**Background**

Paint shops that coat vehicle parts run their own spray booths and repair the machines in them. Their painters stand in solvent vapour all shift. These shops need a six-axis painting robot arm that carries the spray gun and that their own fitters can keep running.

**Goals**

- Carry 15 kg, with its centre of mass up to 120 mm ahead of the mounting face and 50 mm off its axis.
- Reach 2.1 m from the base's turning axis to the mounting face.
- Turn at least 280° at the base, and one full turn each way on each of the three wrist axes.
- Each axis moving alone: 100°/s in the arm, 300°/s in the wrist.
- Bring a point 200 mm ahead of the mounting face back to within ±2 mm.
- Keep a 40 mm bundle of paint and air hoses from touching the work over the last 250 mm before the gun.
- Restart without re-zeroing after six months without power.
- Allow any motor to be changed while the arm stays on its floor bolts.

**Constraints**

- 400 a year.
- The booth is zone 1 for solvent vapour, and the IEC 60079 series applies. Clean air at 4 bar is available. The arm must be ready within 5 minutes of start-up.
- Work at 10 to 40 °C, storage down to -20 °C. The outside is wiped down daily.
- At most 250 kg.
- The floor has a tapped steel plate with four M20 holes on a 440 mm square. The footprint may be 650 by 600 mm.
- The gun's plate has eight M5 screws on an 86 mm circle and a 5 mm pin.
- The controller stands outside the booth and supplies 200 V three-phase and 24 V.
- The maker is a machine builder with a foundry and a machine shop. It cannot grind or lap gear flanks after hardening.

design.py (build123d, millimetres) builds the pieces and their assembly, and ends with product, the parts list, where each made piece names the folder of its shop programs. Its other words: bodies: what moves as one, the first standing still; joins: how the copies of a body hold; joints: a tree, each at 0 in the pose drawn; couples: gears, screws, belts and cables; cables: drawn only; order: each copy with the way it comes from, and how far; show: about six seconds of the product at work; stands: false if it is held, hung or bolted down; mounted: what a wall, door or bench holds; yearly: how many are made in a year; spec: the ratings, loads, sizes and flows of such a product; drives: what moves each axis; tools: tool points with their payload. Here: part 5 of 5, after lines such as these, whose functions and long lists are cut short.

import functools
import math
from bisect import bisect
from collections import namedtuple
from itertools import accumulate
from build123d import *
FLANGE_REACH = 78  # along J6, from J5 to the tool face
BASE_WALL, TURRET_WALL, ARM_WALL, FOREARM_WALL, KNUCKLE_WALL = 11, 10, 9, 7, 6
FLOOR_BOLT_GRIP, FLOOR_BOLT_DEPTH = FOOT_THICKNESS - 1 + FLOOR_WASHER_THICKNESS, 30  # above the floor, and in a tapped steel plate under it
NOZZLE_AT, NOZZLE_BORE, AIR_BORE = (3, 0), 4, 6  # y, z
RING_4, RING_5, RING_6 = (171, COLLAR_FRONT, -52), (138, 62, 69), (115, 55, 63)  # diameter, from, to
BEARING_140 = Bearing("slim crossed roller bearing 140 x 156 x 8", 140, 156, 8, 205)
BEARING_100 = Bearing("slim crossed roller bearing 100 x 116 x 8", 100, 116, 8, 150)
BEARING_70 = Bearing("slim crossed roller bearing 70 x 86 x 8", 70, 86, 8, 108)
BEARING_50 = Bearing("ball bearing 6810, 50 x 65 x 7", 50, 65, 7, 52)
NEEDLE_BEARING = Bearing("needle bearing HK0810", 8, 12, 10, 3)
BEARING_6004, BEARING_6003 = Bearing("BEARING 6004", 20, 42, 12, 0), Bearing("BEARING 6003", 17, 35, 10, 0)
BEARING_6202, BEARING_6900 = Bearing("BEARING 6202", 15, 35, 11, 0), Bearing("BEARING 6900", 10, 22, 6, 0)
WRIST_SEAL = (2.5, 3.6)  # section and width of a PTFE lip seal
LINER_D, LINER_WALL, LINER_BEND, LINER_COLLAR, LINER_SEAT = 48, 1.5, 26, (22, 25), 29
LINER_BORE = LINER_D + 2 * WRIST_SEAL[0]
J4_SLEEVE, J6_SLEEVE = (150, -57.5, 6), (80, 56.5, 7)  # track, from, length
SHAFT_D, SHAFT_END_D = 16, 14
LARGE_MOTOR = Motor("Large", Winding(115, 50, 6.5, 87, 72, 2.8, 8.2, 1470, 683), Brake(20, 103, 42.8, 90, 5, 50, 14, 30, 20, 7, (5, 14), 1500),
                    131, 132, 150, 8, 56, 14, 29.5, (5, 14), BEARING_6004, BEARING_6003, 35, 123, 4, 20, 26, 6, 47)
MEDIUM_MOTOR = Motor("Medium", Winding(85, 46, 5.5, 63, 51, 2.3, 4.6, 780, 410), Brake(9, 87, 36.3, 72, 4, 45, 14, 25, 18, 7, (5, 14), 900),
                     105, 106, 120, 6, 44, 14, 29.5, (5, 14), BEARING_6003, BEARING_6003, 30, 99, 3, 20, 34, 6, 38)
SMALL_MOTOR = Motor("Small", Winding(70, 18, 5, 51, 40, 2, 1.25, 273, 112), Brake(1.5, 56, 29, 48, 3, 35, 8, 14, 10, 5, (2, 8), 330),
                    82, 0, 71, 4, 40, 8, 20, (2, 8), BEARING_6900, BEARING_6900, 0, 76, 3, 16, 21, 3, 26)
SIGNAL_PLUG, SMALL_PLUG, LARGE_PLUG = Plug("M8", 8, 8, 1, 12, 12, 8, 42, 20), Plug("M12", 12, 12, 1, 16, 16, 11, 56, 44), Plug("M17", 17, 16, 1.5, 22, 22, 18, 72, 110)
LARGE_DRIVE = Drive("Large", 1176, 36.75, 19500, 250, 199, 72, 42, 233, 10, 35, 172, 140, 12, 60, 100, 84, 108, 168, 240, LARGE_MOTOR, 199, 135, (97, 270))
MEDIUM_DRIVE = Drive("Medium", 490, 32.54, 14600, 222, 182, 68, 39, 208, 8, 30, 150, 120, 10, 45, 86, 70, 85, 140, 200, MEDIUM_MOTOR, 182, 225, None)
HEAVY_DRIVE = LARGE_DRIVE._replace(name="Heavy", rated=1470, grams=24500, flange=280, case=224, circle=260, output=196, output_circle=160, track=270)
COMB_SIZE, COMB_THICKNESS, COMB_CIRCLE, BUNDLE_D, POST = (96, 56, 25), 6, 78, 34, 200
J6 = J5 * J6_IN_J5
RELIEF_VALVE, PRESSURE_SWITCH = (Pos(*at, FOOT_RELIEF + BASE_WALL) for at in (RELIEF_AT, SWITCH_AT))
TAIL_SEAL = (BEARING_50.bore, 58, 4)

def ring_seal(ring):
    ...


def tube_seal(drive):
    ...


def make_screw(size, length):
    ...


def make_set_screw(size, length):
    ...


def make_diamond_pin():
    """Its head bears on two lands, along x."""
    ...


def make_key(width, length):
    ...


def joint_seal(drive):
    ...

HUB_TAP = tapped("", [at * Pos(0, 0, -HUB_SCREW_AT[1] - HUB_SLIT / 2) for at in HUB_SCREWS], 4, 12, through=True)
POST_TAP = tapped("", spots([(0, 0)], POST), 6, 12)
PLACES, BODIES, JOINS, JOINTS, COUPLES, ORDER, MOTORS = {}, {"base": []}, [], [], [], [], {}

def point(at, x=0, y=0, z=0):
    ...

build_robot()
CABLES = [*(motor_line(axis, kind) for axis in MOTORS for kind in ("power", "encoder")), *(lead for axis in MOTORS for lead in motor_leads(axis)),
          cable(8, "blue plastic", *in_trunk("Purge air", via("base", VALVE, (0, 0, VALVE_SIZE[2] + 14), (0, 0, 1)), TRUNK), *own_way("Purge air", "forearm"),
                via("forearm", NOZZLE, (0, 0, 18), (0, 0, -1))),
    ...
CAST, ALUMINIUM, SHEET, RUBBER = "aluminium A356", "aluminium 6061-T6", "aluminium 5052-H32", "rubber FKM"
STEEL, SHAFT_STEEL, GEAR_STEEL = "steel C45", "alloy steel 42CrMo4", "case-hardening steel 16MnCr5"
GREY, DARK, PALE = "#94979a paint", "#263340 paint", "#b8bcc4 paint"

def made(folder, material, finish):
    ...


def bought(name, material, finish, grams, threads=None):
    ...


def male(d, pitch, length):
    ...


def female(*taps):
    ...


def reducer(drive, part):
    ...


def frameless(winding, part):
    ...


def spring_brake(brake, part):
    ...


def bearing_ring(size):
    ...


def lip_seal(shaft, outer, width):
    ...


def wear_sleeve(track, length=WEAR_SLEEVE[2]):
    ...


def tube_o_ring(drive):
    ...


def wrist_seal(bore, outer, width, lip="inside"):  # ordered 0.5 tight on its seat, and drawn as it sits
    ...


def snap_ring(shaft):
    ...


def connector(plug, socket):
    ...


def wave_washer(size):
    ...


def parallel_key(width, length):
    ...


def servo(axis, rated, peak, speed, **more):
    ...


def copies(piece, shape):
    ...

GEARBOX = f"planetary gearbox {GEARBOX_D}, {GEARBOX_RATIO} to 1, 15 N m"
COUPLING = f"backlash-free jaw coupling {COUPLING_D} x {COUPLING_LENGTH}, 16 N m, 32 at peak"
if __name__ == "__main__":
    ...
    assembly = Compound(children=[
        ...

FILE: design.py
        *copies("Diamond pin", make_diamond_pin()),  # Diamond pin
        *copies("Key 2x8", make_key(2, 8)),  # Key 2x8
        *copies("Key 4x10", make_key(4, 10)),  # Key 4x10
        *copies("Key 5x14", make_key(5, 14)),  # Key 5x14
        *copies("Set screw M5x5", make_set_screw(5, 5)),  # Set screw M5x5
        *copies("Floor bolt", make_screw(20, FLOOR_BOLT_GRIP)),  # Floor bolt
        *copies("Screw M3x10", make_screw(3, 10)),  # Screw M3x10
        *copies("Screw M3x12", make_screw(3, 12)),  # Screw M3x12
        *copies("Screw M3x16", make_screw(3, 16)),  # Screw M3x16
        *copies("Screw M3x20", make_screw(3, 20)),  # Screw M3x20
        *copies("Screw M3x35", make_screw(3, 35)),  # Screw M3x35
        *copies("Screw M4x6", make_screw(4, 6)),  # Screw M4x6
        *copies("Screw M4x12", make_screw(4, 12)),  # Screw M4x12
        *copies("Screw M4x20", make_screw(4, 20)),  # Screw M4x20
        *copies("Screw M4x40", make_screw(4, 40)),  # Screw M4x40
        *copies("Screw M4x45", make_screw(4, 45)),  # Screw M4x45
        *copies("Screw M5x12", make_screw(5, 12)),  # Screw M5x12
        *copies("Screw M5x16", make_screw(5, 16)),  # Screw M5x16
        *copies("Screw M5x50", make_screw(5, 50)),  # Screw M5x50
        *copies("Screw M6x10", make_screw(6, 10)),  # Screw M6x10
        *copies("Screw M6x12", make_screw(6, 12)),  # Screw M6x12
        *copies("Screw M6x12 with thread lock", make_screw(6, 12)),  # Screw M6x12 with thread lock
        *copies("Screw M6x16", make_screw(6, 16)),  # Screw M6x16
        *copies("Screw M6x20", make_screw(6, 20)),  # Screw M6x20
        *copies("Screw M6x25", make_screw(6, 25)),  # Screw M6x25
        *copies("Screw M6x45", make_screw(6, 45)),  # Screw M6x45
        *copies("Screw M8x16", make_screw(8, 16)),  # Screw M8x16
        *copies("Screw M8x20", make_screw(8, 20)),  # Screw M8x20
        *copies("Screw M8x30", make_screw(8, 30)),  # Screw M8x30
        *copies("Screw M10x35", make_screw(10, 35)),  # Screw M10x35
        *copies("Screw M10x40", make_screw(10, 40)),  # Screw M10x40
        *copies("Screw M12x40", make_screw(12, 40)),  # Screw M12x40
    ])

product = {
    "name": "Six-axis painting robot",
    "yearly": 400,
    "pieces": {
        "Base": made("base", CAST, DARK),
        "Entry plate": made("entry_plate", SHEET, PALE),
        "Blank plate": made("blank_plate", SHEET, PALE),
        "Floor plate": made("floor_plate", SHEET, PALE),
        "Plate gasket": made("plate_gasket", RUBBER, "black rubber"),
        "Floor gasket": made("floor_gasket", RUBBER, "black rubber"),
        "Air inlet": made("air_inlet", ALUMINIUM, "aluminium"),
        "Floor washer": made("floor_washer", STEEL, "blackened steel"),
        "Junction board": made("junction_board", "FR4", "green"),
        "Turret": made("turret", CAST, GREY),
        "Turret cover": made("turret_cover", CAST, GREY),
        "Turret gasket": made("turret_gasket", RUBBER, "black rubber"),
        "Hatch": made("hatch", SHEET, GREY),
        "Hatch gasket": made("hatch_gasket", RUBBER, "black rubber"),
        "Stop block": made("stop_block", SHAFT_STEEL, "blackened steel"),
        "Motor pinion": made("motor_pinion", GEAR_STEEL, "steel"),
        "Large gear case": made("large_gear_case", ALUMINIUM, "aluminium"),
        "Large centre gear": made("large_centre_gear", GEAR_STEEL, "steel"),
        "Large cable tube": made("large_cable_tube", STEEL, "steel"),
        "Large reducer case": reducer(LARGE_DRIVE, 0),
        "Large reducer output": reducer(LARGE_DRIVE, 1),
        "Large reducer input": reducer(LARGE_DRIVE, 2),
        "Large joint seal": lip_seal(*joint_seal(LARGE_DRIVE)),
        "Large wear sleeve": wear_sleeve(LARGE_DRIVE.track),
        "Large tube seal": lip_seal(*tube_seal(LARGE_DRIVE)),
        "Large tube O-ring": tube_o_ring(LARGE_DRIVE),
        "Large motor seal": lip_seal(LARGE_MOTOR.front.bore, LARGE_MOTOR.seal, 7),
        "Large motor housing": made("large_motor_housing", ALUMINIUM, "aluminium"),
        "Large motor shaft": made("large_motor_shaft", SHAFT_STEEL, "steel"),
        "Large motor shield": made("large_motor_shield", STEEL, "steel"),
        "Large motor cap": made("large_motor_cap", ALUMINIUM, "aluminium"),
        "Large stator": frameless(LARGE_MOTOR.winding, 0),
        "Large rotor": frameless(LARGE_MOTOR.winding, 1),
        "Large brake": spring_brake(LARGE_MOTOR.brake, 0),
        "Large brake disc": spring_brake(LARGE_MOTOR.brake, 1),
        "Heavy reducer case": reducer(HEAVY_DRIVE, 0),
        "Heavy reducer output": reducer(HEAVY_DRIVE, 1),
        "Heavy reducer input": reducer(HEAVY_DRIVE, 2),
        "Heavy joint seal": lip_seal(*joint_seal(HEAVY_DRIVE)),
        "Heavy wear sleeve": wear_sleeve(HEAVY_DRIVE.track),
        "Medium gear case": made("medium_gear_case", ALUMINIUM, "aluminium"),
        "Medium centre gear": made("medium_centre_gear", GEAR_STEEL, "steel"),
        "Medium cable tube": made("medium_cable_tube", STEEL, "steel"),
        "Medium reducer case": reducer(MEDIUM_DRIVE, 0),
        "Medium reducer output": reducer(MEDIUM_DRIVE, 1),
        "Medium reducer input": reducer(MEDIUM_DRIVE, 2),
        "Medium joint seal": lip_seal(*joint_seal(MEDIUM_DRIVE)),
        "Medium wear sleeve": wear_sleeve(MEDIUM_DRIVE.track),
        "Medium tube seal": lip_seal(*tube_seal(MEDIUM_DRIVE)),
        "Medium tube O-ring": tube_o_ring(MEDIUM_DRIVE),
        "Medium motor seal": lip_seal(MEDIUM_MOTOR.front.bore, MEDIUM_MOTOR.seal, 7),
        "Medium motor housing": made("medium_motor_housing", ALUMINIUM, "aluminium"),
        "Medium motor shaft": made("medium_motor_shaft", SHAFT_STEEL, "steel"),
        "Medium motor shield": made("medium_motor_shield", STEEL, "steel"),
        "Medium motor cap": made("medium_motor_cap", ALUMINIUM, "aluminium"),
        "Medium stator": frameless(MEDIUM_MOTOR.winding, 0),
        "Medium rotor": frameless(MEDIUM_MOTOR.winding, 1),
        "Medium brake": spring_brake(MEDIUM_MOTOR.brake, 0),
        "Medium brake disc": spring_brake(MEDIUM_MOTOR.brake, 1),
        "Small motor housing": made("small_motor_housing", ALUMINIUM, "aluminium"),
        "Small motor shaft": made("small_motor_shaft", SHAFT_STEEL, "steel"),
        "Small motor shield": made("small_motor_shield", STEEL, "steel"),
        "Small motor cap": made("small_motor_cap", ALUMINIUM, "aluminium"),
        "Small stator": frameless(SMALL_MOTOR.winding, 0),
        "Small rotor": frameless(SMALL_MOTOR.winding, 1),
        "Small brake": spring_brake(SMALL_MOTOR.brake, 0),
        "Small brake disc": spring_brake(SMALL_MOTOR.brake, 1),
        "Encoder board": made("encoder_board", "FR4", "green"),
        "Magnet holder": made("magnet_holder", "brass C360", "brass"),
        "Lower arm": made("lower_arm", CAST, GREY),
        "Shoulder cover": made("shoulder_cover", CAST, GREY),
        "Shoulder gasket": made("shoulder_gasket", RUBBER, "black rubber"),
        "Elbow cover": made("elbow_cover", CAST, GREY),
        "Elbow gasket": made("elbow_gasket", RUBBER, "black rubber"),
        "Cable comb": made("cable_comb", "acetal (POM)", "white plastic"),
        "Cable stay": made("cable_stay", "mild steel S235", "zinc steel"),
        "Wrist collar": made("wrist_collar", CAST, GREY),
        "Inner wrist housing": made("inner_wrist_housing", CAST, GREY),
        "Outer wrist housing": made("outer_wrist_housing", CAST, GREY),
        "J4 ring": made("j4_ring", STEEL, "blackened steel"),
        "J5 ring": made("j5_ring", STEEL, "blackened steel"),
        "J6 ring": made("j6_ring", STEEL, "blackened steel"),
        "Tool flange": made("tool_flange", "stainless steel 303", "stainless steel"),
        "J5 hub": made("j5_hub", STEEL, "blackened steel"),
        "J4 gear": made("j4_gear", GEAR_STEEL, "steel"),
        "J5 tube gear": made("j5_tube_gear", GEAR_STEEL, "steel"),
        "J6 tube gear": made("j6_tube_gear", GEAR_STEEL, "steel"),
        "J5 bevel gear": made("j5_bevel_gear", GEAR_STEEL, "steel"),
        "Idler gear": made("idler_gear", GEAR_STEEL, "steel"),
        "J6 bevel gear": made("j6_bevel_gear", GEAR_STEEL, "steel"),
        "Wrist pinion": made("wrist_pinion", GEAR_STEEL, "steel"),
        "Forearm": made("forearm", CAST, GREY),
        "Forearm cover": made("forearm_cover", CAST, GREY),
        "Forearm gasket": made("forearm_gasket", RUBBER, "black rubber"),
        "J4 drive shaft": made("j4_drive_shaft", GEAR_STEEL, "steel"),
        "J5 drive shaft": made("j5_drive_shaft", GEAR_STEEL, "steel"),
        "J6 drive shaft": made("j6_drive_shaft", SHAFT_STEEL, "steel"),
        "Motor bracket": made("motor_bracket", ALUMINIUM, "aluminium"),
        "Inlet gasket": made("inlet_gasket", RUBBER, "black rubber"),
        "Cable clamp": made("cable_clamp", RUBBER, "black rubber"),
        "Hose liner": made("hose_liner", "PA12", "white plastic"),
        "Shim 70": made("shim_70", "stainless steel 304", "stainless steel"),
        "Shim 100": made("shim_100", "stainless steel 304", "stainless steel"),
        "Stop buffer": made("stop_buffer", "structural steel S355", "blackened steel"),
        "Bearing spacer": made("bearing_spacer", STEEL, "steel"),
        "Axis stay": made("axis_stay", "mild steel S235", "zinc steel"),
        "Axis clamp": made("axis_clamp", RUBBER, "black rubber"),
        "Gearbox case": bought(GEARBOX, "steel", "steel", 620),
        "Gearbox output": bought(GEARBOX, "steel", "steel", 250),
        "Gearbox input": bought(GEARBOX, "steel", "steel", 50),
        "Coupling hub": bought(f"clamping hub of a {COUPLING}, bore {SHAFT_END_D} with keyway", "steel", "blackened steel", 62, female(HUB_TAP)),
        "Coupling spider": bought(f"spider of a {COUPLING}, 64 Shore D", "TPE", "green plastic", 4),
        "Bearing 140 inner ring": bearing_ring(BEARING_140),
        "Bearing 140 outer ring": bearing_ring(BEARING_140),
        "Bearing 100 inner ring": bearing_ring(BEARING_100),
        "Bearing 100 outer ring": bearing_ring(BEARING_100),
        "Bearing 70 inner ring": bearing_ring(BEARING_70),
        "Bearing 70 outer ring": bearing_ring(BEARING_70),
        "Bearing 50 inner ring": bearing_ring(BEARING_50),
        "Bearing 50 outer ring": bearing_ring(BEARING_50),
        "Bearing 6004 inner ring": bearing_ring(BEARING_6004),
        "Bearing 6004 outer ring": bearing_ring(BEARING_6004),
        "Bearing 6003 inner ring": bearing_ring(BEARING_6003),
        "Bearing 6003 outer ring": bearing_ring(BEARING_6003),
        "Bearing 6202 inner ring": bearing_ring(BEARING_6202),
        "Bearing 6202 outer ring": bearing_ring(BEARING_6202),
        "Bearing 6900 inner ring": bearing_ring(BEARING_6900),
        "Bearing 6900 outer ring": bearing_ring(BEARING_6900),
        "Needle bearing": bought(NEEDLE_BEARING.name, "steel", "steel", NEEDLE_BEARING.grams),
        "Tail seal": lip_seal(*TAIL_SEAL),
        "J4 seal": wrist_seal(*ring_seal(RING_4)),
        "J5 seal": wrist_seal(*ring_seal(RING_5)),

        "J6 seal": wrist_seal(*ring_seal(RING_6)),
        "Liner seal": wrist_seal(LINER_D, LINER_BORE, WRIST_SEAL[1], "outside"),
        "J4 wear sleeve": wear_sleeve(*J4_SLEEVE[::2]),
        "J6 wear sleeve": wear_sleeve(*J6_SLEEVE[::2]),
        "Retaining ring": snap_ring(BEARING_70.bore),
        "Large retaining ring": snap_ring(BEARING_100.bore),
        "Wave washer 35": wave_washer(BEARING_6003),
        "Wave washer 22": wave_washer(BEARING_6900),
        "M8 socket": connector(SIGNAL_PLUG, socket=True),
        "M8 plug": connector(SIGNAL_PLUG, socket=False),
        "M12 socket": connector(SMALL_PLUG, socket=True),
        "M12 plug": connector(SMALL_PLUG, socket=False),
        "M17 socket": connector(LARGE_PLUG, socket=True),
        "M17 plug": connector(LARGE_PLUG, socket=False),
        "Encoder magnet": bought("diametric encoder magnet 8 x 2.5", "neodymium", "nickel", 0.9),
        "Board spacer": bought("spacer sleeve 3.2 x 6 x 6", "PA6", "black plastic", 0.1),
        "Standoff": {"bought": "STANDOFF M3x12"},
        "Clamp post": bought(f"hexagon spacer M6 x {POST}, male and female", "steel", "zinc steel", 135, [*male(6, 1, 12), *female(POST_TAP)]),
        "Base connector": bought("sealed hybrid robot connector, 60 poles, 400 V 30 A", "PA6-GF30 V0", "black plastic", 190),
        "Purge socket": bought("sealed panel socket M12, 8 poles, for intrinsically safe circuits, M16 x 1.5", "brass", "nickel", 25, male(16, 1.5, BASE_WALL + 3)),
        "Purge valve": bought("purge valve Ex ia, 12 V 0.5 W, 4 bar, 900 l/min, with face seal and a bypass regulator set to 1.8 kPa", "aluminium", "aluminium", 260),
        "Pressure switch": bought("differential pressure switch Ex ia, 0.2 to 10 kPa, M10 x 1", "brass", "brass", 70, male(10, 1, 7)),
        "Air nipple": bought("hose nipple M10 x 1 for a hose of 8", "brass", "brass", 13, male(10, 1, 8)),
        "Purge nozzle": bought("push-in fitting M10 x 1 for a tube of 8, bore 4", "brass", "nickel", 20, male(10, 1, 8)),
        "Grease nipple": bought("grease nipple DIN 71412 A M10 x 1", "steel", "zinc steel", 7, male(10, 1, 6)),
        "Grease elbow": bought("swivel elbow M10 x 1 for a grease tube of 6", "brass", "nickel", 18, male(10, 1, 7)),
        "Grease plug": bought("screw plug DIN 906 M10 x 1", "steel", "blackened steel", 4, male(10, 1, 8)),
        "Gauge plug": bought("screw plug DIN 908 M16 x 1.5", "steel", "blackened steel", 20, male(16, 1.5, 9)),
        "Shaft end washer": bought("shaft end washer 5.3 x 20 x 2", "steel", "zinc steel", 4.6),
        "Earth washer": bought("large washer ISO 7093 M6", "stainless steel 304", "stainless steel", 2.8),
        "Relief valve": bought("purge relief valve 3 kPa with spark barrier and Ex ia flow contact, M20 x 1.5", "brass", "brass", 150, male(20, 1.5, 10)),
        "Core plug": bought("cup plug DIN 443, 38", "steel", "zinc steel", 18),
        "Earth lug": bought("ring terminal M6 for 4 mm2, angled", "copper", "nickel", 2),
        "Lock washer": bought("serrated lock washer DIN 6798 A M6", "spring steel", "zinc steel", 0.4),
        "Small earth lug": bought("ring terminal M4 for 0.5 to 2.5 mm2", "copper", "nickel", 0.8),
        "Small lock washer": bought("serrated lock washer DIN 6798 A M4", "spring steel", "zinc steel", 0.2),
        "Lead grommet": bought("rubber cable sleeve 3 x 4.2 x 9", "silicone rubber", "black rubber", 0.1),
        "Wide lead grommet": bought("rubber cable sleeve 6 x 7.2 x 13", "silicone rubber", "black rubber", 0.2),
        "Earth grommet": bought("rubber cable sleeve 4 x 6.7 x 4", "silicone rubber", "black rubber", 0.1),
        "Washer M6": {"bought": "ISO7089 M6"},
        "Washer M10": {"bought": "ISO7089 M10"},
        "Washer M12": {"bought": "ISO7089 M12"},
        "Dowel pin": {"bought": "ISO2338 5x16"},
        "Spring pin": bought("spring pin ISO 8752 4 x 10", "spring steel", "blackened steel", 0.6),
        "Buffer pin": bought("spring pin ISO 8752 3 x 16", "spring steel", "blackened steel", 0.6),
        "Pull dowel": bought("dowel pin with pulling thread ISO 8735 5 x 20", "steel", "steel", 2.8),
        "Drive dowel": {"bought": "ISO2338 8x20"},
        "Diamond pin": bought("diamond locating pin 8 x 20, hardened, shank m6, head f6", "steel", "steel", 6.5),
        "Key 2x8": parallel_key(2, 8),
        "Key 4x10": parallel_key(4, 10),
        "Key 5x14": parallel_key(5, 14),
        "Set screw M5x5": {"bought": "ISO4026 M5x5", "finish": "zinc steel"},
        "Floor bolt": bought(f"socket head floor bolt M20 x {FLOOR_BOLT_GRIP + FLOOR_BOLT_DEPTH}, class 8.8, to ISO 4762", "steel", "zinc steel", 250,
                             male(20, 2.5, FLOOR_BOLT_GRIP)),
        "Screw M3x10": {"bought": "ISO4762 M3x10", "finish": "zinc steel"},
        "Screw M3x12": {"bought": "ISO4762 M3x12"},
        "Screw M3x16": {"bought": "ISO4762 M3x16"},
        "Screw M3x20": {"bought": "ISO4762 M3x20"},
        "Screw M3x35": {"bought": "ISO4762 M3x35"},
        "Screw M4x6": {"bought": "ISO4762 M4x6", "finish": "zinc steel"},
        "Screw M4x12": {"bought": "ISO4762 M4x12"},
        "Screw M4x20": {"bought": "ISO4762 M4x20"},
        "Screw M4x40": {"bought": "ISO4762 M4x40"},
        "Screw M4x45": {"bought": "ISO4762 M4x45"},
        "Screw M5x12": {"bought": "ISO4762 M5x12"},
        "Screw M5x16": {"bought": "ISO4762 M5x16", "finish": "zinc steel"},
        "Screw M5x50": {"bought": "ISO4762 M5x50"},
        "Screw M6x10": {"bought": "ISO4762 M6x10", "finish": "zinc steel"},
        "Screw M6x12": {"bought": "ISO4762 M6x12", "finish": "zinc steel"},
        "Screw M6x12 with thread lock": {"bought": "ISO4762 M6x12", "finish": "zinc steel"},
        "Screw M6x16": {"bought": "ISO4762 M6x16", "finish": "zinc steel"},
        "Screw M6x20": {"bought": "ISO4762 M6x20"},
        "Screw M6x25": {"bought": "ISO4762 M6x25"},
        "Screw M6x45": {"bought": "ISO4762 M6x45"},
        "Screw M8x16": {"bought": "ISO4762 M8x16", "finish": "zinc steel"},
        "Screw M8x20": {"bought": "ISO4762 M8x20"},
        "Screw M8x30": {"bought": "ISO4762 M8x30"},
        "Screw M10x35": {"bought": "ISO4762 M10x35"},
        "Screw M10x40": {"bought": "ISO4762 M10x40"},
        "Screw M12x40": {"bought": "ISO4762 M12x40"},
    },
    "bodies": BODIES,
    # Every screw and plug is set with locking sealant, which also closes the threads that run through into the purged room.
    # Reducers, gear cases, motor flanges, the collar, the wrist's housings and rings and the tool flange lie on liquid gasket, and all bearings have contact seals;
    # neither is drawn
    "joins": JOINS,
    "joints": JOINTS,
    "couples": COUPLES,
    # Ratios: 209, 209, 146, 56, 41 and 34. Less a seventh for losses, the motors give 1468, 1468, 574, 60, 44 and 36 N m for good.
    # J1 to J3 are rated at the lesser of motor and reducer (1176, 1470 and 490 N m at a mean 15 rpm); their peaks are within 2.5 times the reducer's rating.
    # The wrist's meshes leave 7, 16 and 32 minutes of arc of play at J4, J5 and J6.
    "drives": [servo("J1", 1176, 2940, 120), servo("J2", 1460, 3400, 120), servo("J3", 490, 1225, 120),
               servo("J4", 59, 130, 360), servo("J5", 44, 95, 420, **{"with": "J4"}),
               servo("J6", 20, 60, 530, **{"with": "J5"})],  # the J6 motor turns with J4 as well
    "tools": [{"on": "Tool flange-1", "at": point(J6, z=FLANGE_REACH), "payload_kg": 15}],
    # Rails, all from the controller's cabinet through the base connector:
    #   200 V three-phase from six servo amplifiers: J1, J2 12 A (28 A peak, 1.5 mm2), J3 5 A (14 A peak, 1 mm2), J4 to J6 2 A (6 A peak, 0.5 mm2)
    #   24 V 4.5 A for the brakes, from one relay output an axis, on two more cores of each power line
    #   24 V 0.5 A for the junction board, whose converter gives the six encoder boards 5 V 0.3 A
    # and from two lithium cells on the junction board, behind the blank plate:
    #   3 V 25 uA back-up for the encoders' turn counters, held to 1.7 mA by two resistors (Ex ia)
    # All lines through J1 to J3 are torsion-rated robot cable for 540 degrees a metre each way: fine strands, PTFE slip tape, wound screens, PUR jacket. The air tube is PUR.
    # Each motor and its brake: line "Jn power", base connector to the motor's power plug. Each encoder board: line "Jn encoder" (5 V, RS-485, back-up) to the junction board.
    # Purge valve, pressure switch and the relief valve's flow contact: three blue pairs to the purge socket, fed through Ex ia barriers (12 V, 45 mA) in the cabinet.
    # Only these and the back-up are live in an unpurged body. The purge unit lets the cabinet's three rails on after 3 minutes of proven flow, and cuts them all under 0.5 kPa.
    # The encoders then go on counting turns on the cells, which last two years of standstill and are changed one at a time.
    # The stop button and the booth door open the cabinet's contactors, which cuts the 200 V and lets the brakes close.
    # Earth: a lead each to the studs in base, entry plate, turret, lower arm and forearm, and a core in each power line, by the socket, to a terminal on the motor's housing.
    # The wrist holds nothing electric; its static charge drains through its conductive seals.
    # Purge air, 4 bar: nipple, valve, tube 8 x 6 to the nozzle in the forearm, which meters 470 l/min; back through the three cable tubes, and out by the relief valve
    # (3 kPa) under the base. Three minutes change the 120 l in the body over ten times; each motor has eight vents. The valve then shuts, and its bypass holds 1.8 kPa.
    # Grease: in at the gear case (J1 by a tube from the neck's upper port, J2 and J3 by a nipple under the cover), through the reducer, and out by the plug in the casting.
    # The collar's gear room is filled by the plug beside the J4 pinion, and drains by the one across from it at the rear; each wrist housing has two plugs of its own.
    "cables": CABLES,
    "order": ORDER,  # the base is on a stand until its floor plate is on
    "show": [{"move": {"J1": -40, "J2": 35, "J3": 15, "J4": -70, "J5": 60, "J6": -270}, "seconds": 1.5},
             {"move": {"J1": 40, "J2": 35, "J3": 15, "J4": 70, "J5": -60, "J6": 270}, "seconds": 1.5},
             {"move": {"J1": 40, "J2": 45, "J3": -10, "J4": 40, "J5": -80, "J6": 270}, "seconds": 0.7},
             {"move": {"J1": -40, "J2": 45, "J3": -10, "J4": -40, "J5": 80, "J6": -270}, "seconds": 1.5},
             {"move": {"J1": 0, "J2": 0, "J3": 0, "J4": 0, "J5": 0, "J6": 0}, "seconds": 1.3}],
    "stands": False,
    "mounted": ["Base-1", *(f"Floor bolt-{k + 1}" for k in range(4))],
    "spec": {"grams": 225000,
             "flows": [{"of": "air", "bar": 4, "in": point(PLACES["Air nipple"][0], z=20), "out": point(RELIEF_VALVE, z=2 - BASE_WALL), "bore": NOZZLE_BORE}]},  # the supply, which the nozzle drops
}
